We run a chain of noodle restaurants that is short of evening staff, and we want robots to bring dishes from the kitchen to the table. Each should look like a waitress in a long dress holding a tray; we will run and repair them ourselves.

1. Volume: 100 a year.
2. Carry 10 kg on one tray with at least 380 × 190 mm of flat floor (two bowls). Its rim is 800 to 1,050 mm above the ground. It comes off without tools for washing.
3. Drive at 0.6 m/s on level tile, with slopes up to 1:50 and no sills. Follow the 30 mm magnetic strip and read the 125 kHz table tags already in our floors.
4. Body at most 700 mm wide, turning on the spot within a 1,000 mm circle. Height 1,300 to 1,700 mm, mass at most 60 kg.
5. Must not tip at a tilt of 10 degrees in any direction, with the 10 kg anywhere on the tray.
6. Stop within 0.5 m for people, bags and steps. A stop button must work without software.
7. Guests lean on things: 200 N straight down on whatever they can grasp beside the tray must do no damage.
8. Work 5 hours on a charge. Recharge within 10 hours from our 24 V, 3 A chargers, which have three-pin GX16 plugs. Never drive off while plugged in.
9. Speak, show a changing face, let staff pick a table and let the guest send it back by touch.
10. Our technicians must be able to change batteries, fuses and damaged outer panels on site with hand tools.
11. Price aim: 5,000 euros each, with tooling spread over the first 200.
12. The maker is a small sheet-metal and plastics workshop. It cannot laminate fibreglass.

---

**What bowls, guests and tile ask**

Loaded, the robot weighs about 62.6 kg (614 N). Three cases size it: 10 kg far out in front, a guest's 200 N beside the tray, and tile that is never quite flat. I set the height at 1,500 mm and the tray's rim at 923.5 mm.

**Keeping a tall figure upright**

| Choice | Alternative | Why it loses |
|---|---|---|
| Two driven wheels at mid-length, four castors | Driven wheels in front, one rear castor | Empty, it overturns at 53 N sideways at the shoulder (516 × 0.112 / 1.091), against about 100 N |
| 13 kg of lead-acid batteries, low and behind the axle | 3 kg lithium pack | With the load at the tray's front edge it tips on a floor tilted by about 6 degrees; the brief asks for 10. It also costs more |
| Steel tubes inside the arms | Load-bearing printed arms | A guest's lean gives 9 MPa across the printed layers, and they bend five times as far |
| Vacuum-formed shells | Injection moulding | A 50,000 euro mould for one skirt half adds 250 euros a robot over 200 robots |

I estimate the empty robot's centre of mass at 23 mm behind the axle and 364 mm high. With 10 kg at the front edge of the tray's floor it moves to 35 mm ahead and about 452 mm high. The front castors touch the floor 147 mm ahead when trailing, so the body overturns at a lean of atan(112 / 452) = 13.9 degrees. The sprung drive wheels use up 3.1 of these: they lift the rear castors first and let the body nod by atan(8 / 147). The floor may therefore tilt by 10.8 degrees.

The tray's front corners lie 427 mm from the turning centre, which gives an 854 mm circle.

**Six wheels on uneven tile**

Six wheels fixed to one frame would leave a driven wheel hanging over a dip. Each drive module therefore slides 8 mm up and down on two 12 mm posts, in ball bushes. Two springs (40 N each) and 33 N of own weight press each wheel down with 113 N, or 73 N at the bottom of the travel.

| Per robot | Needed | Available |
|---|---|---|
| Pull: rolling 18.4 + slope 12.3 + 0.3 m/s² 18.8 | 49.5 N | 2 × 1.47 / 0.053 = 55 N rated |
| Grip when braking at 0.8 m/s² down a slope (50 + 12 − 18) | 44 N | 73 N at the bottom of the travel, friction 0.5 |
| Speed | 0.6 m/s | 150 rpm × 0.333 m = 0.83 m/s |

The gearmotor should not carry the robot, so each wheel has its own axle in two 6201 bearings. If the robot leans on one wheel, the outer bearing takes 614 × 41 / 15 = 1.7 kN, about half its static rating. One turned block holds the bearings and centres the gearhead, so a jaw coupling between the shafts sees little misalignment.

**A tray held by steel**

A 40 × 40 × 3 steel mast stands on the middle steel deck and is held again where it passes the upper one. Aluminium would save 2.6 kg, but it would bend three times as far under a guest's lean, and the torso with it (point 7). A shoulder beam is bolted to it, and a bent 25 × 2 tube runs from each end of the beam to the tray carrier. The figure's arms only cover the tubes.

The 200 N acts 246 mm ahead of the tube. With half the payload, the moment is 59 N m. At the arm screws' 9 mm holes, the tube's weakest section, that gives about 140 MPa, against 235 MPa yield. With all 10 kg at the tray's front corner on that side, it is 80 N m and about 190 MPa. A lean on the touch plate's front edge, 43 mm farther out, makes it 88 N m and about 210 MPa.

**A dress without fibreglass**

Skirt, torso and head are each a front and a back half, parted at the sides, with 3 degrees of draft at the seam. They are screwed, not bonded, so a damaged half can be replaced alone. The skirt stands on the chassis and the torso hangs on the mast, with a 3 mm gap at the waist.

| Pieces | Material | Process | What it asks of the shape |
|---|---|---|---|
| Skirt, torso, head, sensor bar, tray | ABS, 3.5 to 5 mm sheet | vacuum formed, trimmed | draft, round edges, walls of 2.5 to 3 mm |
| Neck, arm shells, ears, skirt lugs | ABS | printed | a flat face or seat to print on |
| Waist ring, chest brace, crest | PETG | printed | ring and brace lie flat |
| Chassis plate, decks | mild steel S235, 4 and 3 mm | laser cut, powder coated | flat, few threads |
| Wheel plates | mild steel S235, 6 mm | laser cut, bent | bush seats reamed afterwards |
| Tray carrier, back plate, head bracket | aluminium 5052-H32 | laser cut; carrier bent | a relief at each end of the sensors' flange |
| Mast | mild steel S235 | sawn, drilled | sleeves round the bolts |
| Shoulder beam, arm tubes | mild steel S235 | beam sawn and welded to its saddle; tubes bent | one 50 mm bend |
| Axles | steel C45 | turned, milled | steps from both ends |
| Bearing blocks, tube plugs | aluminium 6061-T6 | turned | round |
| Visor | smoked acrylic | laser cut | flat |

**Seeing bags and steps**

Four ultrasonic sensors look ahead from a bar under the tray. Two time-of-flight sensors look down and ahead through its underside, and should see about 700 mm beyond the front castors. With the load at the tray's front edge, the body nods by up to 3 degrees when braking above 1.25 m/s², and a 1:50 slope adds 0.2. The controller therefore caps braking at 0.8 m/s² and speed at 0.6 m/s; the robot stops in 0.6 × 0.15 + 0.6² / 1.6 = 0.32 m. Two infrared sensors look for steps behind as it turns. Nothing there sees people or bags, so the controller bars reverse, and the robot turns round on the spot.

The stop button cuts a relay's coil directly. The relay then puts the motors on a brake resistor.

**Bought parts and leads**

Motors, wheels, castors, batteries, drivers, sensors, touchscreen and switchgear are catalogue parts that the operator can reorder. The guests' touch plates are the figure's hands. A lamp matrix behind the visor draws the face, and a voice module feeds two speakers.

Leads are tied to the mast and pass the decks through grommets. Motor leads have slack for the 8 mm travel. A small board in the sensor bar gathers the data of the sensors there, so one four-core lead through the left arm is enough. The charge socket's third pin inhibits driving.

**Building and opening it**

Castors, skirt lugs and floor sensors go onto the chassis first, then drive modules, batteries, middle deck, mast and upper deck; the bare base can be driven at this stage, once a stop button and a power switch are connected for the test. Torso, skirt, arms, carrier, head and tray follow.

Each skirt half comes off after four screws from outside. The back half opens the batteries and main fuse, the front half the drivers and main board. A hatch reaches the breaker and small fuses.

**Check against the brief**

1. Volume: not yet shown. No piece needs a hard mould, but 100 a year is two robots a week, and the hours of printing and forming for each have to be added up against the maker's machines.
2. Tray: met for size and removal. Flat floor about 422 × 218 mm, rim at 923.5 mm, two thumb screws. The arms carry 10 kg within the 59 N m case; the sag of the tray's floor is to be tested. All 10 kg can stand over one rubber foot, which would overload the common 9 kg kind; these are rated for 15 kg.
3. Speed and slope: met by calculation, 0.83 m/s and 55 N against 49.5 N. Strip and tag reading: to be tested.
4. Size: met, 628 mm wide, 854 mm circle, 1,500 mm high. Mass: met on an estimate of 52.6 kg. The wider hem with its edges, and the other changes below, must keep within 700 mm, the 1,000 mm circle and 60 kg.
5. Tilt: not yet shown. The calculation gives 10.8 degrees on estimated masses, but the edges that the tray still needs take some of this. The glides named below must win it back; to be worked out with them and tested.
6. Stopping: 0.32 m calculated, and at most 0.37 m by the button on the level, even from the motors' top speed; all to be tested. With reverse barred, it never drives toward people and bags behind. Missed for people beside the tray as it swings, whom nothing senses: the controller turns it slowly, in a circle that staff keep free, but it must also stop at a touch of the edges named below.
7. 200 N lean: still counts as missed. The arm tubes stay below yield, in the worst case by only about a tenth, which a proof load must confirm, and I estimate that with an aluminium mast the torso's front reaches its lasting strength at 156 N. The steel mast bends a third as far; whether that relieves the torso enough has to be worked out. To be tested before release.
8. Five hours: met on an estimated 55 W, 275 Wh of 420 usable. At a constant 100 W it lasts only 4.2 hours. Charging takes 22 / 3 = 7.3 hours plus the tapering end; to be tested, as is the block on driving while plugged in.
9. Voice, face, table choice and touch: the hardware is there; its software is still to be written and tested.
10. Repair: met, but the torso's front needs arms and shoulders off first, and visor, ears and crest are taped; ears and crest must come off before the head's back. An arm's shells are glued together round its tube, so a damaged arm is changed whole.
11. Price: not costed; parts, labour and a 200th of the tooling have to be summed against the 5,000 euros before release. Formed shells, lead-acid batteries and catalogue parts serve it.
12. Maker's limit: met; nothing is laminated.

Weak spots that remain: about 100 N sideways at the shoulder overturns the empty robot, and from behind 516 × 0.170 / 1.091 = 80 N at most. Glides just off the floor, round a hem widened toward 700 mm, must broaden its stance; their reach and clearance have to be worked out. There is no holding brake; after a button stop on a 1:50 slope, only 18 N of rolling drag stands against 12 N. Spring-applied brakes on the gearmotors, with a hand release, must close once it stands; they cost some running time. The chassis plate's bridge lies 4 mm from the motors' ends, so it must be narrowed for them and its stiffness worked out. A button stop from 0.6 m/s starts at about 1.5 × 0.6 / 0.83 = 1.1 m/s², close to the 1.25 that makes the body nod; one from the motors' top speed starts at 1.5 and passes it. The brake resistor therefore needs more than its 1.8 ohms, worked out so that the robot still stops within 0.5 m, and then tested with full bowls, downhill too. The skirt has no contact bumper, so the robot can push with about 2 × 113 × 0.5 − 18 = 95 N before the controller drops the motor relay. Pressure-sensitive edges round the hem and round the front of the tray, which juts out farther, must drop it at a touch, in series with the stop button. Those at the tray belong on its carrier, from hand to hand, and low enough for the tray to slide off over them: it lifts only about 20 mm before it meets the bust. Still to be proved are the washers of the skirt's two waist screws, which bear on a narrow ring round a 7 mm hole.

The model that follows doesn't yet have the wider hem with its glides, the brakes with the narrower bridge, or the pressure-sensitive edges. These, and the torso's strength under a lean, hold up its release to your restaurants.

design.py (build123d, millimetres) builds the pieces and their assembly, and ends with product, the parts list, where each made piece names the folder of its shop programs. Its other words: bodies: what moves as one, the first standing still; joins: how the copies of a body hold; joints: a tree, each at 0 in the pose drawn; stops: copies that meet at the end of a range; rolls: how it runs on the floor; springs: their two ends; cables: drawn only; order: each copy with the way it comes from, and how far; show: about six seconds of the product at work; along: threaded on before the wire is fixed; in_place: wound, tied or threaded where it sits; carries: the load of its use; yearly: how many are made in a year; spec: the ratings, loads, sizes and flows of such a product; drives: what moves each axis; tools: tool points with their payload. Part 1 of 4:

FILE: design.py
"""Restaurant waitress robot: a two-wheeled, strip-guided base under a figure that holds one tray. It faces -y; its left is +x."""

import math
from bisect import bisect
from functools import cache
from itertools import accumulate

from build123d import *


LOW = (Align.CENTER, Align.CENTER, Align.MIN)
HIGH = (Align.CENTER, Align.CENTER, Align.MAX)
UP, DOWN, LEFT, RIGHT, BACK, FRONT = (0, 0, 1), (0, 0, -1), (1, 0, 0), (-1, 0, 0), (0, 1, 0), (0, -1, 0)
CLEAR = {3: 3.4, 3.5: 3.9, 4: 4.5, 5: 5.5, 6: 6.6, 8: 9}  # clearance holes
PITCH = {3: 0.5, 4: 0.7, 5: 0.8, 6: 1, 8: 1.25}
INSERTS = {4: (5, 8), 5: (6, 8), 6: (7, 12)}  # hole and length of heat-set inserts
GLUE, SEAM = 0.1, 0.18  # the bond line of a fitting, and the gap between two formed halves

# ---- Skin. Rows: height, half width, depth in front, depth behind, fullness in front and behind (2 is an ellipse).
FIGURE = [
    (0, 274, 274, 274, 2, 2), (25, 294, 294, 294, 2, 2), (60, 309, 309, 309, 2, 2), (125, 314, 314, 314, 2, 2),  # hem
    (220, 303, 304, 302, 2, 2), (320, 281, 287, 275, 2, 2), (420, 249, 262, 236, 2, 2), (520, 206, 226, 187, 2, 2),  # bell
    (620, 157, 180, 134, 2, 2), (700, 117, 137, 96, 2, 2), (755, 95, 108, 77, 2, 2), (800, 89, 93, 71, 2, 2),  # hips and waist
    (855, 96, 87, 72, 2.1, 2.1), (920, 111, 87, 77, 2.2, 2.2), (980, 131, 101, 82, 2.3, 2.3), (1035, 151, 116, 86, 2.4, 2.4),  # bust
    (1090, 167, 107, 88, 2.3, 2.5), (1135, 167, 88, 86, 2.2, 2.6), (1168, 149, 67, 79, 2.1, 2.6), (1186, 124, 56, 70, 2, 2.5),  # shoulders
    (1200, 84, 48, 57, 2, 2.2), (1218, 52, 43, 45, 2, 2), (1245, 42, 42, 42, 2, 2), (1300, 42, 42, 42, 2, 2),  # collar and neck
]
HEAD = [
    (1255, 36, 36, 36, 2, 2), (1272, 47, 47, 47, 2, 2), (1290, 63, 65, 61, 2.2, 2), (1316, 87, 85, 79, 2.8, 2), (1350, 109, 97, 97, 3, 2.2),
    (1398, 122, 99, 107, 3, 2.5), (1434, 116, 90, 104, 2.8, 2.7), (1462, 98, 70, 90, 2.4, 2.7), (1481, 70, 46, 64, 2.1, 2.4),
    (1490, 44, 28, 40, 2, 2.1), (1494, 14, 10, 13, 2, 2),
]
DRAFT, DRAFT_FADE = 3, 50  # of the half shells at their seam, and the depth over which it runs into the skin
WALL, THIN_WALL, PRINT_WALL = 3, 2.5, 2.4
OVERRUN = 24  # a skin runs this far past its trim line
HEM_Z, WAIST_Z, NAPE_Z, NECK_TOP_Z = 25, 790, 1197, 1284
WAIST_GAP = 3  # over the waist ring, between the skirt, which stands on the chassis, and the torso, which hangs on the mast
SKIRT_TOP_Z = WAIST_Z - WAIST_GAP
NECKLINE_Z, NECKLINE_R = 1146, 210  # lowest point and radius, seen from the front
NECKLINE_TOP_Z, NECK_EDGE, NECK_TURN = 1187, 0.5, 45
ARMHOLE_X, ARMHOLE_H, ARMHOLE_R = 145, 56, 9
RIB_T, RIB_W, RIB_Z, PIN_D, PIN_L, PIN_Z = 6, 20, (140, 755), 5, 20, (300, 580)
LAP_T, LAP_W, TORSO_RIB_Z, HEAD_RIB_Z = 12, 14, (818, 1055), (1310, 1460)  # ribs that lap the seams of torso and head
TONGUE_W, TONGUE_L, TONGUE_T = 88, 8, 2  # of the neck, under the torso's edges
BRACE_Z, BRACE_X, BRACE_H, BRACE_LEG, BRACE_PAD = 1046, 50, 18, 12, 5
RING_H, RING_WALL, RING_GAP, RING_BOSS = 46, 3, 0.15, (14, 17)
WAIST_SCREW_Z, COUNTERSINK, COUNTERSUNK_HEAD = 801, 9.2, 8.96
SKIRT_SCREW_Z, SKIRT_SCREW_HOLE, SKIRT_WASHER, SKIRT_WASHER_LIFT = 777, 7, (12, 4.3, 1), 0.3  # the hole gives 1.5 each way, those at the hem 0.75
LUG_R, LUG_W, LUG_H, LUG_FOOT, LUG_T, LUG_BOSS, LUGS = 256, 30, 40, 14, 3, 9, 6
HEM_SCREW_Z, HEM_SCREW_HOLE, LUG_RIB = 99, 6.5, 12

# ---- Back panels
FACET_TILT, FACET_Y, FACET_Z = 20, 230, 350
FACET = Plane((0, FACET_Y, FACET_Z), (-1, 0, 0), (0, math.cos(math.radians(FACET_TILT)), math.sin(math.radians(FACET_TILT))))
HATCH, HATCH_T, HATCH_UP, HATCH_SCREWS, HATCH_FRAME_T = (160, 200, 14), 3, 90, (136, 176), 6
HATCH_OPENING, SOCKET_DOWN, SOCKET_HOLE, SOCKET_DEPTH = (130, 170, 20), 90, 16.5, 7.5
SCREEN_Z, SCREEN, SCREEN_BEZEL, SCREEN_BODY, SCREEN_SCREWS = 1085, (180, 116, 6), 6, (160, 96, 28), (168, 104)
SCREEN_WINDOW, SCREEN_GLASS, SCREEN_SINK, SCREEN_FRAME, SCREEN_FRAME_T = (161, 97, 7), (154, 86), 2, (178, 112, 5), 4
SCREEN_SOCKET, SCREEN_SOCKET_X = (14, 7, 5), 24  # on the back of its body
CONSOLE = [(112, 1150), (112, 1020), (50, 935)]  # half outline of the flat on the back
CONSOLE_CORNER, CONSOLE_EDGE, CONSOLE_DRAFT, CONSOLE_DEPTH = 22, 8, 5, 85
BUTTON_Z, STOP_X, POWER_X, BUTTON_HOLE = 975, -30, 35, 22.3
STOP_TRAVEL, STOP_DEPTH, STOP_BLOCK, POWER_TRAVEL, POWER_DEPTH, POWER_TABS = 5, 47, 38, 3, 37, 11
FRAME_BOLTS, FRAME_STANDOFF = (194, 84), 60

# ---- Head
FACE_Y, FACE_Z = -73, 1377
CHIN_Z, CROWN_Z = 1272, 1490  # trim lines
CROWN_NOTCH, CROWN_NOTCH_Z, CROWN_NOTCH_R, EAR_WAY_Y = 96, 1476, 11, 12
VISOR, VISOR_T, FACE_WINDOW = (182, 120, 38), 3, (132, 90, 10)  # the face board passes through the window
LAMP_COLUMNS, LAMP_ROWS, LAMP_PITCH = 16, 8, 6.8  # the matrix behind the visor, on which the eyes are lit
CREST_W, CREST_H, CREST_FRONT, CREST_BACK, CREST_CORNER = 112, 6, -62, 78, 14
CREST_Z, CREST_LEAN = 1448, 42
EAR_D, EAR_X, EAR_Y, EAR_Z, EAR_EDGE = 76, 133, 7, 1398, 7
GRILLE_HOLE, GRILLE_RINGS = 2.5, ((6, 6), (12, 12))
SPEAKER_D, SPEAKER_H = 40, 5.5
HEAD_BRACKET, HEAD_BOLTS_Z, HEAD_STANDOFF = (176, 100, 12), (1382, 1412), 70
FACE_BOARD, FACE_BOARD_SCREWS, FACE_STANDOFF, FACE_PLUG = (126, 84, 4), (116, 74), 40, (-30, -32)
STUD_D, STUD_PILOT, STUD_DEPTH, FACE_STUDS = 16, 2.8, 14, (152, 44)

# ---- Arms
ARM_X, SHOULDER_Z, ELBOW_Z = 212, 1091, 850
SHOULDER_R, SHOULDER_FLAT = 48, 36
SHOULDER_ROOT = [(-112, 15, 16, 64), (-66, 9, 11, 57), (-34, 3, 4, 49), (-8, 0, 0, 45)]  # x, y, z and radius of its sections
SHOULDER_RIM, CHEST = 1.4, (75, -3, 1085)  # a blunt rim where the cap meets the torso, facing this point
SHOULDER_WEB_X, KEY_HOLE, ARM_PLATE, ARM_PLATE_T = -15, 14, (28, 46, 4), 6
ELBOW_R, ELBOW_CUT = 39, 26
UPPER_ARM = [(0, 28.5), (60, 30.2), (125, 31), (SHOULDER_Z - SHOULDER_FLAT - ELBOW_Z - ELBOW_CUT, 30.5)]  # distance from the elbow piece, radius
FOREARM = [(0, 28.5), (45, 27.5), (110, 26), (182, 24)]
WRIST_EDGE, SPIGOT_H, WEB_T, SPOKE_W, FIT = 9, 5, 4, 4, 0.3
SHOULDER_SEAT, ELBOW_SEAT, UPPER_WEB, FOREARM_WEB = 27, 25, 110, 120
TUBE_D, TUBE_WALL, TUBE_BEND, TUBE_RISE, TUBE_END_Y = 25, 2, 50, 21, -224
SHOULDER_PITCH, WRIST_PITCH, WRIST_Y, PLUG_END = 22, 80, -170, 10
PLUG_D = TUBE_D - 2 * TUBE_WALL - 0.1
SPACER_D, SPACER_H, CABLE_WAY, CABLE_R = 12, 15, 9, 17
WRIST_OUTLET, ARM_PLUG, ARM_PLUG_Z = 16, (12, 9, 26), 1000  # the outlet passes a 4-pole XH plug, 12.3 x 5.7

# ---- Tray, sensor bar and hands
TRAY, TRAY_Y, TRAY_H = (476, 272, 24), -229, 32
TRAY_WELL, TRAY_SLOPE, TRAY_FLOOR_R, TRAY_LIP_R, TRAY_MARGIN = (450, 246, 17), 16, 7, 5, 16
BUFFER_D, BUFFER_TOP_D, BUFFER_H, BUFFER_STUD, BUFFER_PLATE, BUFFERS, BUFFER_Y = 15, 12.6, 10, 10, 1.5, (360, 168), -222
CUP_D, CUP_T, CUP_BORE = 32, 4, 15
BOSS_X, BOSS_D, BOSS_T, BOSS_WASHER, THUMB_SCREW = 120, 32, 8, (20, 6, 2), (20, 4, 10, 11.5)  # the tray's two fastenings
BAR, BAR_Y, BAR_Z, BAR_EDGE = (414, 82, 14), -255, 831, 7
SONAR_PITCH, SONARS, SONAR_Z, SONAR_D, SONAR_L = 88, 4, 840, 22, 18
SENSOR_D, SENSOR_HOLE, SENSOR_NUT = 18, 18.5, 4  # M18 x 1 barrel of the ultrasonic and cliff sensors
BAR_STUD_X = 88
PATH_SENSOR, PATH_LENS, PATH_TILT, PATH_HOLES = (12, 20, 30), (138, -288, 801), 35, (10, 24)  # looks this far ahead of straight down
PATH_WAY = Vector(DOWN).rotate(Axis.X, -PATH_TILT)
PATH_WINDOW, PATH_WINDOW_Y, PATH_BRACKET, PATH_BRACKET_T, PATH_BRACKET_SCREWS = 22, -296.5, (39, 24, 34), 3, (20, 32)
SENSOR_BOARD, SENSOR_BOARD_X, SENSOR_BOARD_HOLES = (32, 68, 3), 62, [(11, -29), (-11, -29), (0, 10)]  # beside the sonar module
SENSOR_PLUGS = {"tray": (7.5, -15), "sonar": (-7.5, -15), "left path": (7, 25), "right path": (-7, 25)}  # those of the path sensors open sideways
SIDE_PLUG_H, SENSOR_BOARD_NUT = 6, (5.5, 3, 2.4)  # JST XH; ISO 4032 M3
MALE_M, MALE_PITCH, MALE_L, MALE_STUD, MALE_AF, MALE_DEPTH = 3, 0.5, 10, 6, 5.5, 6  # the sensor board's male-female standoffs
CARRIER_T, CARRIER_HALF, CARRIER_BACK, CARRIER_FRONT, CARRIER_WINDOW = 4, 226, -116, -316, (270, 70, 15)
CARRIER_BEND, BAR_FLANGE_W, BAR_FLANGE_Z, RELIEF, HAND_FLANGE = 5, 300, 792, 5, (80, 34)
HAND, HAND_T, HAND_X, HAND_Y, HAND_Z, HAND_KEY = 86, 12, 243, -276, 896, 24
HAND_SCREWS, HAND_SCREW_Z = 60, 903

# ---- Chassis and decks
CHASSIS_D, CHASSIS_T, CHASSIS_Z = 570, 4, 70
CHASSIS_TOP = CHASSIS_Z + CHASSIS_T
MOTOR_SLOT, WHEEL_SLOT, SLOT_R, BRIDGE_W = 94, (42, 116), 5, 84
CASTORS, CASTOR_HOLES, CASTOR_PLATE = (340, 340), 48, 60  # as far out as they can swivel inside the hem
CASTOR_D, CASTOR_W, CASTOR_TRAIL, CASTOR_HUB, CASTOR_T, CASTOR_RACE, CASTOR_RACE_H, CASTOR_AXLE = 50, 20, 23, 25, 2, 40, 8, 6
CASTOR_DROP = CASTOR_D / 2 - CHASSIS_Z
PILLARS, PILLAR_AF, LOWER_PILLAR, UPPER_PILLAR = (270, 224), 14, 188, 120
STUD_L, TAP_DEPTH, RELIEF_W, RELIEF_D = 16, 16, 2.5, 6.2  # M8 ends of the pillars
DECK, DECK_T = (330, 290, 30), 3
MIDDLE_TOP = CHASSIS_TOP + LOWER_PILLAR + DECK_T
UPPER_TOP = MIDDLE_TOP + UPPER_PILLAR + DECK_T
DECK_TOPS = (MIDDLE_TOP, UPPER_TOP)
RISER_X, RISER_Y, RISER_HOLE, RISER_BORE = 100, 10, 40, 32
FLOOR_WAY, FLOOR_HOLE, FLOOR_BORE = (-72, -168), 30, 22
BATTERY, BATTERY_Y, TERMINAL, TERMINAL_SINK = (181, 77, 167), (93, 177), (78, 27), 14  # both behind the axle, against the tray's overhang
STRAP_T, STRAP_W, STRAP_BEND, STRAP_X, STRAP_END, CRADLE_H, PAD_L = 1.5, 25, 3, 108, 120, 12, 150
PAD_T, PAD_SQUEEZED = 6, 4
GUIDE, GUIDE_Y, READER, READER_Y, FLOOR_STANDOFF = (124, 30, 17), -216, (64, 50, 15), -168, 30
CLIFF_X, CLIFF_Y, CLIFF_L = 120, 235, 50
DRIVER, DRIVER_AT, CONVERTER, CONVERTER_AT = (80, 56, 26), (62, -88), (74, 58, 26), (0, 100)
SMALL_UNIT, SMALL_UNIT_AT, HUB = (44, 36, 14), (122, -58), (70, 40, 12)
EAR_L, UNIT_FLANGE, TERMINAL_H = 10, 2, 8  # mounting ears and terminal strip of the bought modules
RAIL_L, RAIL_Y, RAIL_SCREWS, RAIL_W, RAIL_H, RAIL_SLOT = 180, 100, 164, 35, 7.5, 5.2  # top-hat rail EN 60715
FUSE, FUSE_AT = (40, 20, 18), (88, 132)
CHARGE_FUSE_X, LOGIC_FUSE_X, BREAKER_X, RELAY_X, BLOCK_X = 47, 38, 23, -3, -36
GEAR_L, GEAR_STEP, BLOCK_NOSE = 78, 44, 6
RESISTOR_BODY, RESISTOR_AT, RESISTOR_HOLES, RESISTOR_TAGS = (27, 14, 15), (-105, 58), (18.3, 19.8), 46
MAIN_BOARD, MAIN_BOARD_Y, MAIN_BOARD_SCREWS, BOARD_STANDOFF, BOARD_T, PLUG_H = (144, 92, 4), -92, (134, 82), 10, 1.6, 7
MAIN_PLUGS = {"supply": (-52, 38), "relay": (-41, 38), "stop": (-30, 38), "face": (-15, 38), "screen": (14, 38), "tray": (32, 38), "charge": (48, 38),
              "left driver": (65, 22), "left encoder": (65, 4), "voice": (65, -16), "right driver": (-65, 22), "right encoder": (-65, 4), "radio": (-65, -16),
              "right cliff": (-50, -39), "left cliff": (50, -39), "guide": (-17, -39), "reader": (17, -39)}

# ---- Mast and shoulder frame
MAST, MAST_WALL, MAST_R, MAST_Y, MAST_TOP = 40, 3, 4, 10, 1425
MAST_FRONT, MAST_BACK = MAST_Y - MAST / 2, MAST_Y + MAST / 2
SLEEVE_D, SLEEVE_BORE, SLEEVE_PLAY = {4: 10, 8: 14}, {4: CLEAR[5], 8: CLEAR[8]}, 0.1  # by the size of the bolt
MAST_SLEEVE_L = MAST - MAST_WALL - SLEEVE_PLAY
TIE_W, TIE_T, TIE_Z, LANE_X = 4.8, 1.3, (610, 730, 840), MAST / 2 + 6.5
TIE_LOOP = [(17.7, -20), (29, -8.7), (29, 8.7), (9.5, 28.2)]  # half of it, drawn tight over the mast's corners
ANGLE_T, ANGLE_LEG, ANGLE_W, ANGLE_HOLE, ANGLE_PITCH, MAST_WAY = 4, 42, 60, 28, 34, 42
BEAM, BEAM_WALL, BEAM_R, BEAM_L, BEAM_SOCKET = (30, 50), 2, 3, 464, 26.5
SADDLE, SADDLE_T, BEAM_PITCH, BEAM_PIN_PITCH, BEAM_PIN, BEAM_WASHER = (40, 146, 5), 5, 90, 128, (4, 16, 0.8), (16, 8.4, 1.6)
BEAM_BACK = MAST_FRONT - SADDLE_T
BEAM_Y = BEAM_BACK - BEAM[0] / 2
ARM_Y = BEAM_BACK - BEAM_WALL - TUBE_D / 2
TUBE_CORNERS = [(0, 0, SHOULDER_Z + TUBE_RISE - ELBOW_Z), (0, 0, 0), (0, TUBE_END_Y - ARM_Y, 0)]
PLATE_T, BACK_PLATE, BACK_PLATE_WINDOW = 3, (216, 124, 11), (56, 56, 10)
CONSOLE_Y = MAST_BACK + PLATE_T + FRAME_STANDOFF + WALL
SKULL_Y = MAST_BACK + HEAD_STANDOFF + THIN_WALL
STUD_H = MAST_FRONT - PLATE_T - FACE_Y - THIN_WALL
BAR_DEPTH = STUD_H + THIN_WALL
CARRIER_Z = ELBOW_Z + TUBE_D / 2 + SPACER_H
TRAY_Z = CARRIER_Z + CARRIER_T + BUFFER_H

# ---- Drive module. Places along the axle are measured from the robot's middle.
TRACK, WHEEL_D, WHEEL_W, RIM_D, HUB_L, WHEEL_BORE = 480, 106, 32, 90, 22, 15
WHEEL_X, AXLE_Z = TRACK / 2, WHEEL_D / 2
MOTOR_X, GEARHEAD, GEARHEAD_L, SHAFT_OFFSET, MOTOR_PCD, PILOT_D, PILOT_H = 150, 80, 36, 15, 94, 34, 3  # face of an 80 mm gearhead
CAN_D, CAN_L, ENCODER_D, ENCODER_L, SHAFT_D, SHAFT_L, FLAT = 72, 54, 50, 14, 10, 20, 1
COUPLING_D, COUPLING_L, COUPLING_HUB, COUPLING_SCREWS = 25, 30, 10, (5, 25)  # each shaft ends with its hub, clear of the spider
COUPLING_X = MOTOR_X + SHAFT_L - COUPLING_HUB
BEARING_BORE, BEARING_D, BEARING_W, BEARING_SPLIT, BEARING_GAP, BEARING_SPACER_D = 12, 32, 10, 18.4, 5, 17  # 6201-2RS
BLOCK_START, BLOCK_END, BLOCK_D, BLOCK_NOSE_D, BLOCK_FLANGE, BLOCK_FLANGE_T, BLOCK_PCD = MOTOR_X + 0.3, 223, 42, 40, 62, 7, 52
BLOCK_ROOM_D, BLOCK_LIP_X, BLOCK_LIP, BLOCK_LIP_D, BLOCK_KEY_HOLE = 30, 192, 2, 27, 6
BEARING_X = (BLOCK_LIP_X + BLOCK_LIP, BLOCK_LIP_X + BLOCK_LIP + BEARING_W + BEARING_GAP)
COLLAR_X, COLLAR_D, HUB_X = BEARING_X[1] + BEARING_W, 18, WHEEL_X - WHEEL_W / 2 + 1
AXLE_START, AXLE_STEP = COUPLING_X + COUPLING_L - COUPLING_HUB, COUPLING_X + COUPLING_L + 0.5
AXLE_END, AXLE_TAP, AXLE_FLAT = HUB_X + HUB_L - 0.5, 12, 9
SEAT_PRESS, SLIP, SPACER_PLAY = 0.01, 0.03, 0.2  # k5 under the bearings; play of the hub, the coupling and the motor's pilot; play of the spacer
SHAFT_GROOVE, BORE_GROOVE = (11.5, 1.1), (33.7, 1.3)  # DIN 471 and DIN 472
KEY, KEY_L, KEY_DEPTH, KEY_X = 5, 16, 3, HUB_X + HUB_L / 2  # DIN 6885
PLATE_Z, WHEEL_PLATE_T, WHEEL_PLATE_BEND, STEM_X, STEM_W, WING_W, FLANGE_LOW = 130, 6, 8, 184, 84, 44, 26
BLOCK_SEAT = MOTOR_X + WHEEL_PLATE_T
POST_PITCH, POST_D, POST_TAP, POST_PLAY, TRAVEL = 150, 12, 15, 0.1, 8  # ground shaft h6; play of the retainer
BUSH_D, BUSH_L, BUSH_FLANGE, BUSH_FLANGE_T, BUSH_PCD, BUSH_SINK = 21, 57, 42, 6, 32, 4.1  # LMF12L
SPRING_D, SPRING_WIRE, SPRING_COILS, SPRING_FREE, SPRING_L = 23, 2, 7, 56, 40  # 2.5 N/mm: 40 N fitted, 20 and 60 N at the stops
BUMPER_D, BUMPER_T, RETAINER_D, RETAINER_T = 17, 3, 28, 4
SPRING_Z = PLATE_Z + WHEEL_PLATE_T + BUSH_FLANGE_T
POST_L = SPRING_Z + SPRING_L - CHASSIS_TOP
SLEEVE_L = SPRING_L - TRAVEL - BUMPER_T


def grid(across, along, x=0, y=0):
    """The four corners of a rectangle."""
    return [(x + i * across / 2, y + j * along / 2) for i in (1, -1) for j in (-1, 1)]


def square(diagonal, x=0, y=0):
    """Four holes on a pitch circle."""
    return grid(diagonal / math.sqrt(2), diagonal / math.sqrt(2), x, y)


def ears(size, x=0, y=0):
    """The two mounting holes of a bought module."""
    return [(x + i * (size[0] + EAR_L) / 2, y) for i in (1, -1)]


CASTOR_SPOTS = [p for c in grid(*CASTORS) for p in grid(CASTOR_HOLES, CASTOR_HOLES, *c)]
STRAP_SPOTS = [(x, y) for x in (STRAP_X, -STRAP_X) for y in BATTERY_Y]
CLIFF_SPOTS = [(CLIFF_X, CLIFF_Y), (-CLIFF_X, CLIFF_Y)]
FLOOR_SPOTS = ears(GUIDE, 0, GUIDE_Y) + ears(READER, 0, READER_Y)
MIDDLE_SPOTS = ears(DRIVER, *DRIVER_AT) + ears(DRIVER, -DRIVER_AT[0], DRIVER_AT[1]) + ears(CONVERTER, *CONVERTER_AT) + ears(FUSE, *FUSE_AT)
UPPER_SPOTS = ears(SMALL_UNIT, *SMALL_UNIT_AT) + ears(SMALL_UNIT, -SMALL_UNIT_AT[0], SMALL_UNIT_AT[1])
MAIN_BOARD_HOLES = grid(*MAIN_BOARD_SCREWS) + [(0, j * MAIN_BOARD_SCREWS[1] / 2) for j in (1, -1)]
BOARD_SPOTS = [(x, y + MAIN_BOARD_Y) for x, y in MAIN_BOARD_HOLES]
RESISTOR_FEET = [(i * RESISTOR_HOLES[0] / 2, i * RESISTOR_HOLES[1] / 2) for i in (1, -1)]
RESISTOR_SPOTS = [(RESISTOR_AT[0] + x, RESISTOR_AT[1] + y) for x, y in RESISTOR_FEET]
RAIL_SPOTS = [(RAIL_SCREWS / 2, RAIL_Y), (-RAIL_SCREWS / 2, RAIL_Y)]
ANGLE_SPOTS = grid(MAST + 2 * ANGLE_HOLE, ANGLE_PITCH, 0, MAST_Y)
MOTOR_SPOTS = square(MOTOR_PCD, 0, SHAFT_OFFSET)
BLOCK_SPOTS = square(BLOCK_PCD)
POST_SPOTS = [(WHEEL_X, -POST_PITCH / 2), (WHEEL_X, POST_PITCH / 2)]
BUSH_SPOTS = [spot for post in POST_SPOTS for spot in square(BUSH_PCD, *post)]
WRIST_SPOTS = grid(2 * ARM_X, WRIST_PITCH, 0, WRIST_Y)
BUFFER_SPOTS = grid(*BUFFERS, 0, BUFFER_Y)
BOSS_SPOTS = [(BOSS_X, BUFFER_Y), (-BOSS_X, BUFFER_Y)]
BRACE_SPOTS = [(BRACE_X, BRACE_Z), (-BRACE_X, BRACE_Z)]
BEAM_PINS = [(0, SHOULDER_Z + i * BEAM_PIN_PITCH / 2) for i in (1, -1)]
PATH_SCREWS = [Vector(PATH_LENS) - PATH_WAY * depth for depth in PATH_HOLES]
PATH_BRACKET_X, PATH_BRACKET_Z = PATH_LENS[0] + PATH_SENSOR[0] / 2, (PATH_SCREWS[0].Z + PATH_SCREWS[1].Z) / 2
PATH_BRACKET_SPOTS = [(side * (PATH_BRACKET_X - x), PATH_BRACKET_Z) for side in (1, -1) for x in PATH_BRACKET_SCREWS]
PATH_WING_SPOTS = [(side * (at.Z - PATH_BRACKET_Z), BAR_Y - at.Y) for side in (1, -1) for at in PATH_SCREWS]
SENSOR_BOARD_SPOTS = [(SENSOR_BOARD_X + x, BAR_Z + z) for x, z in SENSOR_BOARD_HOLES]
SONAR_X = [(k - (SONARS - 1) / 2) * SONAR_PITCH for k in range(SONARS)]
MAST_HOLES = [*[(z + ANGLE_HOLE, LEFT, 8) for z in DECK_TOPS], *[(SHOULDER_Z + i * BEAM_PITCH / 2, BACK, 8) for i in (1, -1)],
              *[(z, FRONT, 4) for z in HEAD_BOLTS_Z]]  # height, the side that the sleeve enters from, and the bolt
LUG_ANGLES = [360 * (k + 0.5) / LUGS for k in range(LUGS)]


# ---------------------------------------------------------------- Skin

def flow(rows):
    """The row at any distance along a list of rows, on curves that never overshoot the given ones, and the distance of any height."""
    steps = [math.hypot(b[0] - a[0], max(abs(v - u) for u, v in zip(a[1:4], b[1:4]))) for a, b in zip(rows, rows[1:])]
    starts = [0, *accumulate(steps)]
    rates = [[(v - u) / h for u, v in zip(a, b)] for a, b, h in zip(rows, rows[1:], steps)]
    slopes = [rates[0], *([2 * p * q / (p + q) if p * q > 0 else 0 for p, q in zip(a, b)] for a, b in zip(rates, rates[1:])), rates[-1]]

    def row_at(s):
        k = min(max(bisect(starts, s) - 1, 0), len(steps) - 1)
        t, h = (s - starts[k]) / steps[k], steps[k]
        return [(1 + 2 * t) * (1 - t) ** 2 * a + t * (1 - t) ** 2 * h * p + t * t * (3 - 2 * t) * b + t * t * (t - 1) * h * q
                for a, b, p, q in zip(rows[k], rows[k + 1], slopes[k], slopes[k + 1])]

    def distance(z):
        return bisect(range(int(starts[-1])), z, key=lambda s: row_at(s)[0])
    return row_at, distance


def skin_point(row, turn, side):
    """A point of a row's outline. side: -1 for the front shell's skin, 1 for the back shell's, 0 for both."""
    z, half_width, front, back, full_front, full_back = row
    c, s = math.cos(turn), math.sin(turn)
    depth, n = (front, full_front) if (side or s) < 0 else (back, full_back)
    r = (abs(c) ** n + abs(s) ** n) ** (-1 / n)
    y = depth * r * s
    lean = math.tan(math.radians(DRAFT)) * (side * y if side else abs(y)) * math.exp(-(y / DRAFT_FADE) ** 2)
    return Vector((half_width - lean) * r * c, y, z)


def wall_point(row_at, s, turn, side, wall):
    """The point that lies one wall's thickness under the skin."""
    across = skin_point(row_at(s), turn + 0.01, side) - skin_point(row_at(s), turn - 0.01, side)
    up = skin_point(row_at(s + 4), turn, side) - skin_point(row_at(s - 4), turn, side)
    return skin_point(row_at(s), turn, side) - across.cross(up).normalized() * wall


def skin(rows, z0, z1, wall=0.0, side=0, step=14, around=32):
    """A smooth solid through the rows, from under z0 to over z1. With wall: the room inside."""
    row_at, distance = flow(rows)
    start, end = distance(z0 - OVERRUN), distance(z1 + OVERRUN)
    count, sections = round((end - start) / step), []
    for i in range(count + 1):
        turns = [2 * math.pi * k / around - (side or -1) * math.pi / 2 for k in range(around)]
        points = [wall_point(row_at, start + (end - start) * i / count, turn, side, wall) for turn in turns]
        if i in (0, count):
            points = [Vector(p.X, p.Y, sum(q.Z for q in points) / around) for p in points]
        sections.append(Wire([Edge.make_spline(points, periodic=True, parameters=list(range(around + 1)))]))
    return Solid.make_loft(sections)


def slab(z0, z1, side=0, depth=400):
    """All between two heights, on one side of the seam or on both."""
    return Solid.make_box(2 * depth, depth * (2 - abs(side)), z1 - z0, Plane((-depth, 0 if side > 0 else -depth, z0)))


def half(z0, z1, side):
    """What is kept of a formed shell: all between two heights, up to the gap at its seam."""
    return slab(z0, z1, side).moved(Pos(0, side * SEAM / 2))


def facing(y, z=0):
    """A sketch plane across the robot, with x to its left and z up; it looks forward."""
    return Plane((0, y, z), LEFT, FRONT)


@cache
def skirt_body(side, wall):
    with BuildPart() as body:
        add(skin(FIGURE, HEM_Z, WAIST_Z, wall, side, step=24))
        if side > 0:  # flat for the hatch and the charge socket
            with Locations(FACET.offset(-wall)):
                Box(500, 700, 100, align=LOW, mode=Mode.SUBTRACT)
    return body.part


@cache
def torso_body(side, wall):
    outer = skin(FIGURE, WAIST_Z, NAPE_Z, wall, side)
    with BuildPart() as body:
        if side > 0:  # console for the screen and the buttons
            with BuildSketch(facing(CONSOLE_Y - wall)) as outline:
                Polygon(*[(-x, z) for x, z in CONSOLE], *CONSOLE[::-1], align=None)
                fillet(outline.vertices(), CONSOLE_CORNER)
                if wall:
                    offset(amount=-wall * math.tan(math.radians(45 - CONSOLE_DRAFT / 2)))
            extrude(amount=CONSOLE_DEPTH, taper=-CONSOLE_DRAFT)
            fillet(body.edges().group_by(Axis.Y)[-1], CONSOLE_EDGE - wall)
        add(outer)
    return body.part


@cache
def head_body(side, wall):
    with BuildPart() as body:
        add(skin(HEAD, CHIN_Z, CROWN_Z, wall, side, step=11))
        add(slab(0, 2 * CROWN_Z, side, depth=200).moved(Pos(0, (FACE_Y if side < 0 else SKULL_Y) - side * wall)), mode=Mode.SUBTRACT)
    return body.part


def skin_seat(z, angle):
    """The plane on the figure's skin under a screw; angle: 90 is the back, 270 the front."""
    row_at, distance = flow(FIGURE)
    outside, inside = (wall_point(row_at, distance(z), math.radians(angle), 1 if angle < 180 else -1, depth) for depth in (0, WALL))
    return Plane(outside, Vector(BACK).rotate(Axis.Z, angle), outside - inside)


def waist_seat(z, side):
    return skin_seat(z, 180 - side * 90)


def skirt_holes(side):
    """Seat and diameter of each screw's hole in a skirt half: three over the hem and one at the waist."""
    hem = [(skin_seat(HEM_SCREW_Z, angle), HEM_SCREW_HOLE) for angle in LUG_ANGLES if (angle < 180) == (side > 0)]
    return [*hem, (waist_seat(SKIRT_SCREW_Z, side), SKIRT_SCREW_HOLE)]


def skirt_half(side):
    with BuildPart() as shell:
        add(skirt_body(side, 0))
        add(skirt_body(side, WALL), mode=Mode.SUBTRACT)
        add(half(HEM_Z, SKIRT_TOP_Z, side), mode=Mode.INTERSECT)
        for plane, diameter in skirt_holes(side):
            with Locations(plane):
                Cylinder(diameter / 2, 4 * WALL, mode=Mode.SUBTRACT)
    return shell.part


def make_skirt_front():
    return skirt_half(-1)


def hatch_opening():
    """As seen from straight behind, the way that it is routed."""
    wide, high, corner = HATCH_OPENING
    return facing(0, FACET.from_local_coords((0, HATCH_UP)).Z) * RectangleRounded(wide, round(high * FACET.y_dir.Z), corner, mode=Mode.PRIVATE)


def make_skirt_back():
    blank, opening = skirt_half(1), hatch_opening()
    with BuildPart() as shell:
        add(blank)
        extrude(opening, amount=-2 * FACET_Y, mode=Mode.SUBTRACT)
        with BuildSketch(FACET):
            with Locations(*grid(*HATCH_SCREWS, 0, HATCH_UP)):
                Circle(CLEAR[4] / 2)
            with Locations((0, -SOCKET_DOWN)):
                Circle(SOCKET_HOLE / 2)
        extrude(amount=2 * WALL, both=True, mode=Mode.SUBTRACT)
    return shell.part


def rib_point(rows, z, depth):
    """Half width and height, that far under the skin, one skirt rib's thickness from the seam, in the narrower half."""
    row_at, distance = flow(rows)
    points = [wall_point(row_at, distance(z), side * math.asin(RIB_T / row_at(distance(z))[k]), side, depth) for side, k in ((-1, 2), (1, 3))]
    return min((point.X, point.Z) for point in points)


def pin_spots():
    return [rib_point(FIGURE, z, WALL + RIB_W / 2) for z in PIN_Z]


def rib(rows, span, wall, width, thickness, pins=()):
    """A flat strip that follows the inside of a shell's seam."""
    heights = [span[0] + (span[1] - span[0]) * k / 24 for k in range(25)]
    with BuildPart() as strip:
        with BuildSketch():
            with BuildLine():
                edges = [Spline([rib_point(rows, z, depth) for z in heights]) for depth in (wall + GLUE, wall + width)]
                for end in (0, 1):
                    Line(edges[0] @ end, edges[1] @ end)
            make_face()
            for spot in pins:
                with Locations(spot):
                    Circle((PIN_D + FIT) / 2, mode=Mode.SUBTRACT)
        extrude(amount=thickness)
    return strip.part


def make_seam_rib():
    """Bonded inside each skirt half along its seam. Pins in the front ribs enter the back ones and keep the halves flush."""
    return rib(FIGURE, RIB_Z, WALL, RIB_W, RIB_T, pin_spots())


def make_torso_rib():
    """Bonded into the torso's back with half its thickness standing out; the front slides over it."""
    return rib(FIGURE, TORSO_RIB_Z, WALL, LAP_W, LAP_T)


def make_head_rib():
    """Bonded into the head's back likewise, so that the halves lie flush at the temples."""
    return rib(HEAD, HEAD_RIB_Z, THIN_WALL, LAP_W, LAP_T)


def hem_seat():
    """The seat of a skirt's screw, in the frame of its lug."""
    return Pos(0, LUG_R, -CHASSIS_TOP) * skin_seat(HEM_SCREW_Z, 270).location


def make_skirt_lug():
    """Stays on the chassis plate; the skirt is screwed to it from outside. Drawn for the front, with its own screw at the origin."""
    outer, inner = (skin(FIGURE, CHASSIS_TOP, CHASSIS_TOP + LUG_H, WALL + GLUE + depth, -1, step=20).moved(Pos(0, LUG_R, -CHASSIS_TOP)) for depth in (0, LUG_T))
    with BuildPart() as pocket:
        with Locations((0, LUG_BOSS, LUG_T)):
            Box(LUG_W - 2 * LUG_T, 2 * LUG_H, LUG_H, align=(Align.CENTER, Align.MAX, Align.MIN))
        add(inner, mode=Mode.INTERSECT)
        with Locations((0, -LUG_H, 0)):
            Box(LUG_RIB, LUG_H, 2 * LUG_H, align=(Align.CENTER, Align.MAX, Align.MIN), mode=Mode.SUBTRACT)
    with BuildPart() as lug:
        with BuildSketch(Plane.YZ):
            Polygon((LUG_BOSS, 0), (LUG_BOSS, LUG_T), (-LUG_H, LUG_H), (-2 * LUG_H, LUG_H), (-2 * LUG_H, 0), align=None)
        extrude(amount=LUG_W / 2, both=True, dir=LEFT)
        add(outer, mode=Mode.INTERSECT)
        add(pocket.part, mode=Mode.SUBTRACT)  # leaves a foot, a face with a rib behind it, and two gussets
        Cylinder(LUG_BOSS - 1, LUG_FOOT, align=LOW)
        Cylinder(INSERTS[6][0] / 2, LUG_FOOT, align=LOW, mode=Mode.SUBTRACT)
        with Locations(hem_seat()):
            Cylinder(INSERTS[5][0] / 2, WALL + INSERTS[5][1] + 2, align=HIGH, mode=Mode.SUBTRACT)
    return lug.part


def make_waist_ring():
    """Slides on the mast and finds its height from the torso; each half of torso and skirt laps it and is screwed to it."""
    z0, z1 = WAIST_Z - RING_H / 2, WAIST_Z + RING_H / 2
    outer, room = (skin(FIGURE, z0, z1, WALL + depth) for depth in (RING_GAP, RING_GAP + RING_WALL))
    seats = [waist_seat(z, side) for z in (WAIST_SCREW_Z, SKIRT_SCREW_Z) for side in (-1, 1)]
    with BuildPart() as openings:
        add(room)
        with BuildSketch(Plane.XY.offset(z0)):
            with Locations((0, MAST_Y)):
                RectangleRounded(MAST + 2 * RING_WALL + 2 * FIT, MAST + 2 * RING_WALL + 2 * FIT, MAST_R + RING_WALL)
                for angle in (45, -45):
                    Rectangle(300, RING_WALL, rotation=angle)
        extrude(amount=RING_H / 2, mode=Mode.SUBTRACT)
        with Locations(*[(0, plane.origin.Y, WAIST_Z) for plane in seats[:2]]):
            Box(RING_BOSS[0], 2 * RING_BOSS[1], 2 * RING_H, mode=Mode.SUBTRACT)
    with BuildPart() as collar:
        add(outer & slab(z0, z1))
        add(openings.part, mode=Mode.SUBTRACT)
        with Locations(*seats):
            Cylinder(INSERTS[4][0] / 2, WALL + INSERTS[4][1] + 2, align=HIGH, mode=Mode.SUBTRACT)
        with BuildSketch(Plane.XY.offset(z0)):
            with Locations((0, MAST_Y)):
                RectangleRounded(MAST + 2 * FIT, MAST + 2 * FIT, MAST_R)
        extrude(amount=RING_H, mode=Mode.SUBTRACT)
    return collar.part


def neckline(grow=0.0):
    return facing(0, NECKLINE_Z + NECKLINE_R) * Circle(NECKLINE_R + grow, mode=Mode.PRIVATE)


def make_torso_front():
    neck = neckline()
    with BuildPart() as shell:
        add(torso_body(-1, 0))
        add(torso_body(-1, WALL), mode=Mode.SUBTRACT)
        add(half(WAIST_Z, NECKLINE_TOP_Z, -1), mode=Mode.INTERSECT)
        with Locations(waist_seat(WAIST_SCREW_Z, -1)):
            CounterSinkHole(CLEAR[4] / 2, COUNTERSINK / 2, 2 * WALL, 90)
        extrude(neck, amount=200, both=True, mode=Mode.SUBTRACT)
        with BuildSketch(facing(0, SHOULDER_Z)):  # notches for the shoulder beam
            with GridLocations(2 * ARMHOLE_X + ARMHOLE_H, 0, 2, 1):
                RectangleRounded(ARMHOLE_H, ARMHOLE_H, ARMHOLE_R)
        extrude(amount=200, both=True, mode=Mode.SUBTRACT)
    return shell.part


def make_torso_back():
    with BuildPart() as shell:
        add(torso_body(1, 0))
        add(torso_body(1, WALL), mode=Mode.SUBTRACT)
        add(half(WAIST_Z, NAPE_Z, 1), mode=Mode.INTERSECT)
        with Locations(waist_seat(WAIST_SCREW_Z, 1)):
            CounterSinkHole(CLEAR[4] / 2, COUNTERSINK / 2, 2 * WALL, 90)
        with BuildSketch(facing(CONSOLE_Y, SCREEN_Z)):
            RectangleRounded(*SCREEN_WINDOW)
            with Locations(*grid(*SCREEN_SCREWS)):
                Circle(CLEAR[3] / 2)
            with Locations(*grid(*FRAME_BOLTS)):
                Circle(CLEAR[6] / 2)
            with Locations((STOP_X, BUTTON_Z - SCREEN_Z), (POWER_X, BUTTON_Z - SCREEN_Z)):
                Circle(BUTTON_HOLE / 2)
        extrude(amount=2 * WALL, both=True, mode=Mode.SUBTRACT)
    return shell.part


def make_chest_brace():
    """Bonded into the torso's front. Its legs pass under the shoulder beam and are screwed to the back plate through the touchscreen's opening."""
    outer, inner = (skin(FIGURE, BRACE_Z - BRACE_H / 2, BRACE_Z + BRACE_H / 2, WALL + GLUE + depth, -1, step=10) for depth in (0, BRACE_PAD))
    with BuildPart() as room:
        add(inner)
        with Locations(*[(x, 0, z) for x, z in BRACE_SPOTS]):
            Box(BRACE_LEG, 400, 2 * BRACE_H, mode=Mode.SUBTRACT)
    with BuildPart() as brace:
        with Locations((0, MAST_BACK, BRACE_Z)):
            Box(2 * BRACE_X + 3 * BRACE_LEG, 200, BRACE_H, align=(Align.CENTER, Align.MAX, Align.CENTER))
        add(outer, mode=Mode.INTERSECT)
        add(room.part, mode=Mode.SUBTRACT)
        with BuildSketch(facing(MAST_BACK)):
            with Locations(*BRACE_SPOTS):
                Circle(INSERTS[4][0] / 2)
        extrude(amount=INSERTS[4][1] + 2, mode=Mode.SUBTRACT)
    return brace.part


def make_neck():
    """Neck and collar: the figure's skin above the neckline. A lip drops into the torso's back, and the torso's front closes over a tongue.
    Drawn turned by NECK_TURN, as it lies across the printer's bed."""
    depths = (0, WALL / 2, WALL, WALL + FIT, WALL + FIT + TONGUE_T)
    outer, middle, room, under, behind = (skin(FIGURE, NECKLINE_Z, NECK_TOP_Z, depth, step=11) for depth in depths)
    beyond, tip, edge, step, root = (neckline(grow) for grow in (2 * TONGUE_L, TONGUE_L, -GLUE, -GLUE / 2, -TONGUE_L))
    opening, bore = (section(body, Plane.XY.offset(NAPE_Z)) for body in (under, behind))
    with BuildPart() as above:
        extrude(edge, amount=200)
        add(slab(NECKLINE_TOP_Z + GLUE, NECK_TOP_Z + 1, -1))
        add(slab(0, NAPE_Z + SEAM, 1), mode=Mode.SUBTRACT)
        add(slab(NAPE_Z + SEAM, NECK_TOP_Z + 1))
        add(slab(0, NECK_TOP_Z), mode=Mode.INTERSECT)
    with BuildPart() as collar:
        add(outer)
        add(room, mode=Mode.SUBTRACT)
        add(above.part, mode=Mode.INTERSECT)
        rim = collar.faces().sort_by(SortBy.AREA)[-1].edges().filter_by(lambda e: e.center().Z < NAPE_Z + 1)
        fillet(rim, NECK_EDGE)
    with BuildPart() as rebate:  # the torso's edge lies here
        extrude(beyond, amount=200)
        extrude(step, amount=200, mode=Mode.SUBTRACT)
        add(under, mode=Mode.SUBTRACT)
    with BuildPart() as tongue:
        extrude(tip, amount=200)
        extrude(root, amount=200, mode=Mode.SUBTRACT)
        Box(TONGUE_W, 500, NAPE_Z, align=LOW, mode=Mode.INTERSECT)
        add(middle, mode=Mode.INTERSECT)
        add(behind, mode=Mode.SUBTRACT)
        add(rebate.part, mode=Mode.SUBTRACT)
    with BuildPart() as lip:
        extrude(opening - bore, amount=TONGUE_L, both=True)
        Box(TONGUE_W, 200, NECK_TOP_Z, align=(Align.CENTER, Align.MIN, Align.MIN), mode=Mode.INTERSECT)
        add(middle, mode=Mode.INTERSECT)
    with BuildPart() as piece:
        with Locations(Rot(0, 0, NECK_TURN)):
            for feature in (collar, tongue, lip):
                add(feature.part)
    return piece.part


def crown_notch():
    """The opening under the crest."""
    return facing(0, CROWN_NOTCH_Z + CROWN_NOTCH / 2) * RectangleRounded(CROWN_NOTCH, CROWN_NOTCH, CROWN_NOTCH_R, mode=Mode.PRIVATE)


def make_head_front():
    notch = crown_notch()
    with BuildPart() as shell:
        add(head_body(-1, 0))
        add(head_body(-1, THIN_WALL), mode=Mode.SUBTRACT)
        add(half(CHIN_Z, CROWN_Z, -1), mode=Mode.INTERSECT)
        extrude(notch, amount=200, mode=Mode.SUBTRACT)
        with BuildSketch(facing(FACE_Y, FACE_Z)):
            RectangleRounded(*FACE_WINDOW)
        extrude(amount=2 * THIN_WALL, both=True, mode=Mode.SUBTRACT)
    return shell.part


def make_head_back():
    notch = crown_notch()
    with BuildPart() as shell:
        add(head_body(1, 0))
        add(head_body(1, THIN_WALL), mode=Mode.SUBTRACT)
        add(half(CHIN_Z, CROWN_Z, 1), mode=Mode.INTERSECT)
        extrude(notch, amount=-200, mode=Mode.SUBTRACT)
        with Locations(Plane((0, EAR_WAY_Y, EAR_Z), z_dir=LEFT)):  # the speakers' leads
            Cylinder(CABLE_WAY / 2, 2 * EAR_X, mode=Mode.SUBTRACT)
        with BuildSketch(facing(SKULL_Y)):
            with Locations(*[(0, z) for z in HEAD_BOLTS_Z]):
                Circle(CLEAR[4] / 2)
        extrude(amount=2 * THIN_WALL, both=True, mode=Mode.SUBTRACT)
    return shell.part


def make_crest():
    """Covers the opening where the head's halves meet at the crown."""
    outer, head = (skin(HEAD, CREST_Z, CROWN_Z, -rise, step=11) for rise in (CREST_H, GLUE))
    with BuildPart() as crest:
        for rise in (0, 60):  # its ends stand square to the head
            with BuildSketch(Plane.XY.offset(CREST_Z + rise)):
                with Locations((0, (CREST_FRONT + CREST_BACK) / 2)):
                    RectangleRounded(CREST_W, CREST_BACK - CREST_FRONT + 2 * rise * math.tan(math.radians(CREST_LEAN)), CREST_CORNER)
        loft()
        add(outer, mode=Mode.INTERSECT)
        add(head, mode=Mode.SUBTRACT)
    return crest.part


@cache
def make_left_ear():
    """A cap over a speaker; its origin is the middle of its face."""
    head = skin(HEAD, EAR_Z - EAR_D / 2, EAR_Z + EAR_D / 2, -GLUE).moved(Pos(-EAR_X, -EAR_Y, -EAR_Z))
    with BuildPart() as ear:
        with BuildSketch(Plane.YZ):
            Circle(EAR_D / 2)
        extrude(amount=-EAR_D / 2)
        fillet(ear.edges().group_by(Axis.X)[-1], EAR_EDGE)
        with BuildSketch(Plane.YZ.offset(-PRINT_WALL)):
            Circle(EAR_D / 2 - EAR_EDGE)
        extrude(amount=-EAR_D, mode=Mode.SUBTRACT)
        add(head, mode=Mode.SUBTRACT)
        with BuildSketch(Plane.YZ):
            for radius, count in GRILLE_RINGS:
                with PolarLocations(radius, count):
                    Circle(GRILLE_HOLE / 2)
        extrude(amount=-2 * PRINT_WALL, mode=Mode.SUBTRACT)
    return ear.part


def make_right_ear():
    with BuildPart() as ear:
        add(mirror(make_left_ear(), Plane.YZ, mode=Mode.PRIVATE))
    return ear.part


def make_visor():
    """One smoked pane."""
    with BuildPart() as visor:
        with BuildSketch():
            RectangleRounded(*VISOR)
        extrude(amount=VISOR_T)
    return visor.part


def make_shell_stud():
    """Bonded behind a formed face; it takes a tapping screw."""
    with BuildPart() as stud:
        Cylinder(STUD_D / 2, STUD_H, align=LOW)
        with Locations((0, 0, STUD_H)):
            Hole(STUD_PILOT / 2, STUD_DEPTH)
    return stud.part


def make_hatch():
    with BuildPart() as hatch:
        with BuildSketch():
            RectangleRounded(*HATCH)
            with Locations(*grid(*HATCH_SCREWS)):
                Circle(CLEAR[4] / 2, mode=Mode.SUBTRACT)
        extrude(amount=HATCH_T)
    return hatch.part

def make_hatch_frame():
    """The threaded plate that is bonded behind the hatch opening."""
    with BuildPart() as frame:
        with BuildSketch():
            RectangleRounded(HATCH[0] - 4, HATCH[1] - 4, HATCH[2] - 2)
            RectangleRounded(HATCH_OPENING[0] + 4, HATCH_OPENING[1] + 4, HATCH_OPENING[2] + 2, mode=Mode.SUBTRACT)
            with Locations(*grid(*HATCH_SCREWS)):
                Circle(4 / 2, mode=Mode.SUBTRACT)  # M4
        extrude(amount=HATCH_FRAME_T)
    return frame.part


def make_screen_frame():
    """The threaded plate that is bonded behind the console, so that the touchscreen comes off from outside."""
    with BuildPart() as frame:
        with BuildSketch():
            RectangleRounded(*SCREEN_FRAME)
            RectangleRounded(SCREEN_WINDOW[0] + 1, SCREEN_WINDOW[1] + 1, SCREEN_WINDOW[2], mode=Mode.SUBTRACT)
            with Locations(*grid(*SCREEN_SCREWS)):
                Circle(3 / 2, mode=Mode.SUBTRACT)  # M3
        extrude(amount=SCREEN_FRAME_T)
    return frame.part


# ---------------------------------------------------------------- Arms

def shoulder_body(wall):
    with BuildPart() as body:
        for x, y, z, radius in SHOULDER_ROOT:
            with BuildSketch(Plane.YZ.offset(x)):
                with Locations((y, z)):
                    Circle(radius - wall, mode=Mode.ADD)
        loft()
        Sphere(SHOULDER_R - wall, rotation=(0, 90, 0))
        split(bisect_by=Plane.XY.offset(wall - SHOULDER_FLAT))
    return body.part


def rim_cone(cap, torso):
    """The cone from a point inside the chest, on the cap's side, through the line where the cap leaves the torso."""
    apex = Vector(CHEST) - Vector(ARM_X, ARM_Y, SHOULDER_Z)
    rim = min((cap - torso).faces(), key=lambda face: face.bounding_box().max.X).outer_wire()
    rays = [rim @ (k / 60) - apex for k in range(60)]
    return Solid.make_loft([Wire([Edge.make_spline([apex + ray * (reach / ray.X) for ray in rays], periodic=True, parameters=list(range(61)))]) for reach in (15, 200)], ruled=True)


@cache
def make_left_shoulder():
    """Slides over the end of the shoulder beam and seats on the torso; its origin is the middle of the ball."""
    torso, over_torso = (skin(FIGURE, SHOULDER_Z - SHOULDER_R, NECKLINE_TOP_Z, -gap, step=11, around=48).moved(Pos(-ARM_X, -ARM_Y, -SHOULDER_Z)) for gap in (GLUE, SHOULDER_RIM))
    outer, inner = shoulder_body(0), shoulder_body(PRINT_WALL)
    with BuildPart() as room:
        add(inner)
        with BuildSketch(Plane.YZ.offset(SHOULDER_WEB_X)):  # web that fits the beam, with a slot for the arm plate and the cable
            Circle(2 * SHOULDER_R)
            with Locations((BEAM_Y - ARM_Y, 0)):
                RectangleRounded(BEAM[0] + 2 * FIT, BEAM[1] + 2 * FIT, BEAM_R, mode=Mode.SUBTRACT)
            with Locations((BEAM[0] / 2, BEAM[1] / 2 + FIT)):
                RectangleRounded(2 * CABLE_WAY, 2 * BEAM[1], 3, align=(Align.CENTER, Align.MAX), mode=Mode.SUBTRACT)
        extrude(amount=-WEB_T, mode=Mode.SUBTRACT)
    with BuildPart() as cap:
        add(outer)
        add(room.part, mode=Mode.SUBTRACT)
        add(torso, mode=Mode.SUBTRACT)
        add(rim_cone(outer, over_torso), mode=Mode.INTERSECT)
        with Locations((0, 0, -SHOULDER_FLAT)):  # seat for the upper arm's spigot
            Cylinder(SHOULDER_SEAT, 2 * SPIGOT_H + 2, mode=Mode.SUBTRACT)
        with BuildSketch(facing(BEAM[0] / 2)):  # the two arm screws are driven from behind
            with GridLocations(0, SHOULDER_PITCH, 1, 2):
                Circle(KEY_HOLE / 2)
        extrude(amount=-SHOULDER_R, mode=Mode.SUBTRACT)
    return cap.part


def make_right_shoulder():
    with BuildPart() as cap:
        add(mirror(make_left_shoulder(), Plane.YZ, mode=Mode.PRIVATE))
    return cap.part


def sleeve(rows, web, top):
    """An arm shell along z, from the elbow's middle: a spigot for the elbow, a web that rides on the arm tube, and a mitre at the crook, toward +y.
    top: the outline of its far end, from the outside in."""
    outer = [(radius, ELBOW_CUT + z) for z, radius in rows]
    inner = [(radius - PRINT_WALL, z) for radius, z in outer[1:-1]]
    seat = ELBOW_SEAT - FIT / 2
    with BuildPart() as shell:
        with BuildSketch(Plane.XZ):
            with BuildLine():
                Spline(outer)
                Polyline(outer[-1], *top)
                Spline(top[-1], *inner[::-1], (outer[0][0] - PRINT_WALL, ELBOW_CUT + 2 * SPIGOT_H))
                Polyline((outer[0][0] - PRINT_WALL, ELBOW_CUT + 2 * SPIGOT_H), (seat - 2, ELBOW_CUT + 2), (seat - 2, ELBOW_CUT - 2), (seat, ELBOW_CUT - 2), (seat, ELBOW_CUT), outer[0])
            make_face()
        revolve(axis=Axis.Z)
        with BuildSketch(Plane.XY.offset(ELBOW_CUT + web)):
            Rectangle(2 * max(r for _, r in rows), SPOKE_W)
            Circle(min(r for z, r in rows if z > web) - 0.6, mode=Mode.INTERSECT)
            Circle(TUBE_D / 2 + FIT / 2 + 1.8)
            Circle(TUBE_D / 2 + FIT / 2, mode=Mode.SUBTRACT)
            with Locations((0, -TUBE_D / 2)):  # the cable lies along the tube here
                Rectangle(CABLE_WAY, CABLE_WAY, mode=Mode.SUBTRACT)
        extrude(amount=2 * WEB_T)
        split(bisect_by=Plane((0, 0, 0.1), z_dir=(0, -1, 1)))
    return shell.part


def make_upper_arm():
    radius, z = UPPER_ARM[-1][1], ELBOW_CUT + UPPER_ARM[-1][0]
    seat = SHOULDER_SEAT - FIT / 2
    with BuildPart() as arm:
        add(sleeve(UPPER_ARM, UPPER_WEB, [(seat, z), (seat, z + SPIGOT_H), (seat - 2, z + SPIGOT_H), (seat - 2, z - 2), (radius - PRINT_WALL, z - 3 * SPIGOT_H)]))
    return arm.part


def make_forearm():
    radius, z = FOREARM[-1][1], ELBOW_CUT + FOREARM[-1][0]
    with BuildPart() as arm:
        add(sleeve(FOREARM, FOREARM_WEB, [(0, z), (0, z - PRINT_WALL), (radius - 2 * PRINT_WALL, z - PRINT_WALL), (radius - PRINT_WALL, z - 2 * PRINT_WALL)]))
        fillet(arm.edges().group_by(Axis.Z)[-1], WRIST_EDGE)
        with BuildSketch(Plane.XY.offset(z - 2 * WRIST_EDGE)):  # cable outlet at the wrist
            with Locations((0, -CABLE_R)):
                SlotOverall(WRIST_OUTLET, CABLE_WAY)
        extrude(amount=3 * WRIST_EDGE, mode=Mode.SUBTRACT)
        with BuildSketch(Plane.ZX):  # the carrier's spacers pass through
            with Locations((ARM_Y - WRIST_Y, 0)), GridLocations(WRIST_PITCH, 0, 2, 1):
                Circle(SPACER_D / 2 + FIT)
        extrude(amount=ELBOW_R, mode=Mode.SUBTRACT)
    return arm.part


def make_elbow():
    """A ball that is pushed onto the bend of the arm tube from behind."""
    with BuildPart() as elbow:
        Sphere(ELBOW_R, rotation=(0, 90, 0))
        Sphere(ELBOW_R - 2 * PRINT_WALL, rotation=(0, 90, 0), mode=Mode.SUBTRACT)
        for plane in (Plane.XY, facing(0)):
            split(bisect_by=plane.offset(ELBOW_CUT), keep=Keep.BOTTOM)
            with Locations(plane):
                Cylinder(ELBOW_SEAT, ELBOW_R, align=LOW, mode=Mode.SUBTRACT)
        Box(TUBE_D + 2, ELBOW_R, ELBOW_R, align=(Align.CENTER, Align.MAX, Align.MIN), mode=Mode.SUBTRACT)
    return elbow.part


def make_arm_tube():
    """Its origin is the corner of the elbow."""
    with BuildPart() as tube:
        with BuildLine() as path:
            FilletPolyline(*TUBE_CORNERS, radius=TUBE_BEND)
        with BuildSketch(Plane(TUBE_CORNERS[0])):
            Circle(TUBE_D / 2)
            Circle(TUBE_D / 2 - TUBE_WALL, mode=Mode.SUBTRACT)
        sweep(path=path.line)
        with BuildSketch(facing(0, SHOULDER_Z - ELBOW_Z)):
            with GridLocations(0, SHOULDER_PITCH, 1, 2):
                Circle(CLEAR[8] / 2)
        extrude(amount=TUBE_D, both=True, mode=Mode.SUBTRACT)
        with BuildSketch():
            with Locations((0, WRIST_Y - ARM_Y)), GridLocations(0, WRIST_PITCH, 1, 2):
                Circle(CLEAR[6] / 2)
        extrude(amount=TUBE_D, both=True, mode=Mode.SUBTRACT)
    return tube.part


def tube_plug(pitch, thread):
    """Bonded into an end of the arm tube, where it gives the screws their thread."""
    with BuildPart() as plug:
        Cylinder(PLUG_D / 2, pitch + 2 * PLUG_END)
        chamfer(plug.edges().filter_by(GeomType.CIRCLE), 0.5)
        with BuildSketch(facing(0)):
            with GridLocations(0, pitch, 1, 2):
                Circle(thread / 2)
        extrude(amount=TUBE_D, both=True, mode=Mode.SUBTRACT)
    return plug.part


def make_shoulder_plug():
    return tube_plug(SHOULDER_PITCH, 8)


def make_wrist_plug():
    return tube_plug(WRIST_PITCH, 6)


# ---------------------------------------------------------------- Tray

def bent_strip(corners, thickness, radius=None):
    """The section of a bent sheet about its middle line; the inside radius is one thickness unless it is given."""
    with BuildSketch(mode=Mode.PRIVATE) as section:
        with BuildLine():
            FilletPolyline(*corners, radius=(radius or thickness) + thickness / 2)
        trace(line_width=thickness)
    return section.sketch


def tray_body(wall):
    """The tray's inside (wall 0) or outside, hanging under a slab. The rim's top lies on z = 0."""
    grow = wall * math.tan(math.radians(45 - TRAY_SLOPE / 2))
    with BuildPart() as body:
        with BuildSketch(Plane.XY.offset(-wall)):
            RectangleRounded(TRAY_WELL[0] + 2 * grow, TRAY_WELL[1] + 2 * grow, TRAY_WELL[2] + grow)
        extrude(amount=TRAY_H - WALL, dir=DOWN, taper=TRAY_SLOPE)
        fillet(body.edges().group_by(Axis.Z)[0], TRAY_FLOOR_R + wall)
        with Locations((0, 0, -wall)):
            Box(TRAY[0] + 2 * TRAY_MARGIN, TRAY[1] + 2 * TRAY_MARGIN, 20, align=LOW)
        fillet(body.faces().filter_by(Plane.XY).sort_by(Axis.Z)[1].inner_wires()[0].edges(), TRAY_LIP_R - wall)
    return body.part


def make_tray():
    outer, inner = tray_body(WALL), tray_body(0)
    with BuildPart() as tray:
        with BuildSketch():
            RectangleRounded(*TRAY)
        extrude(amount=-TRAY_H - 1)
        add(outer, mode=Mode.INTERSECT)
        add(inner, mode=Mode.SUBTRACT)
    return tray.part
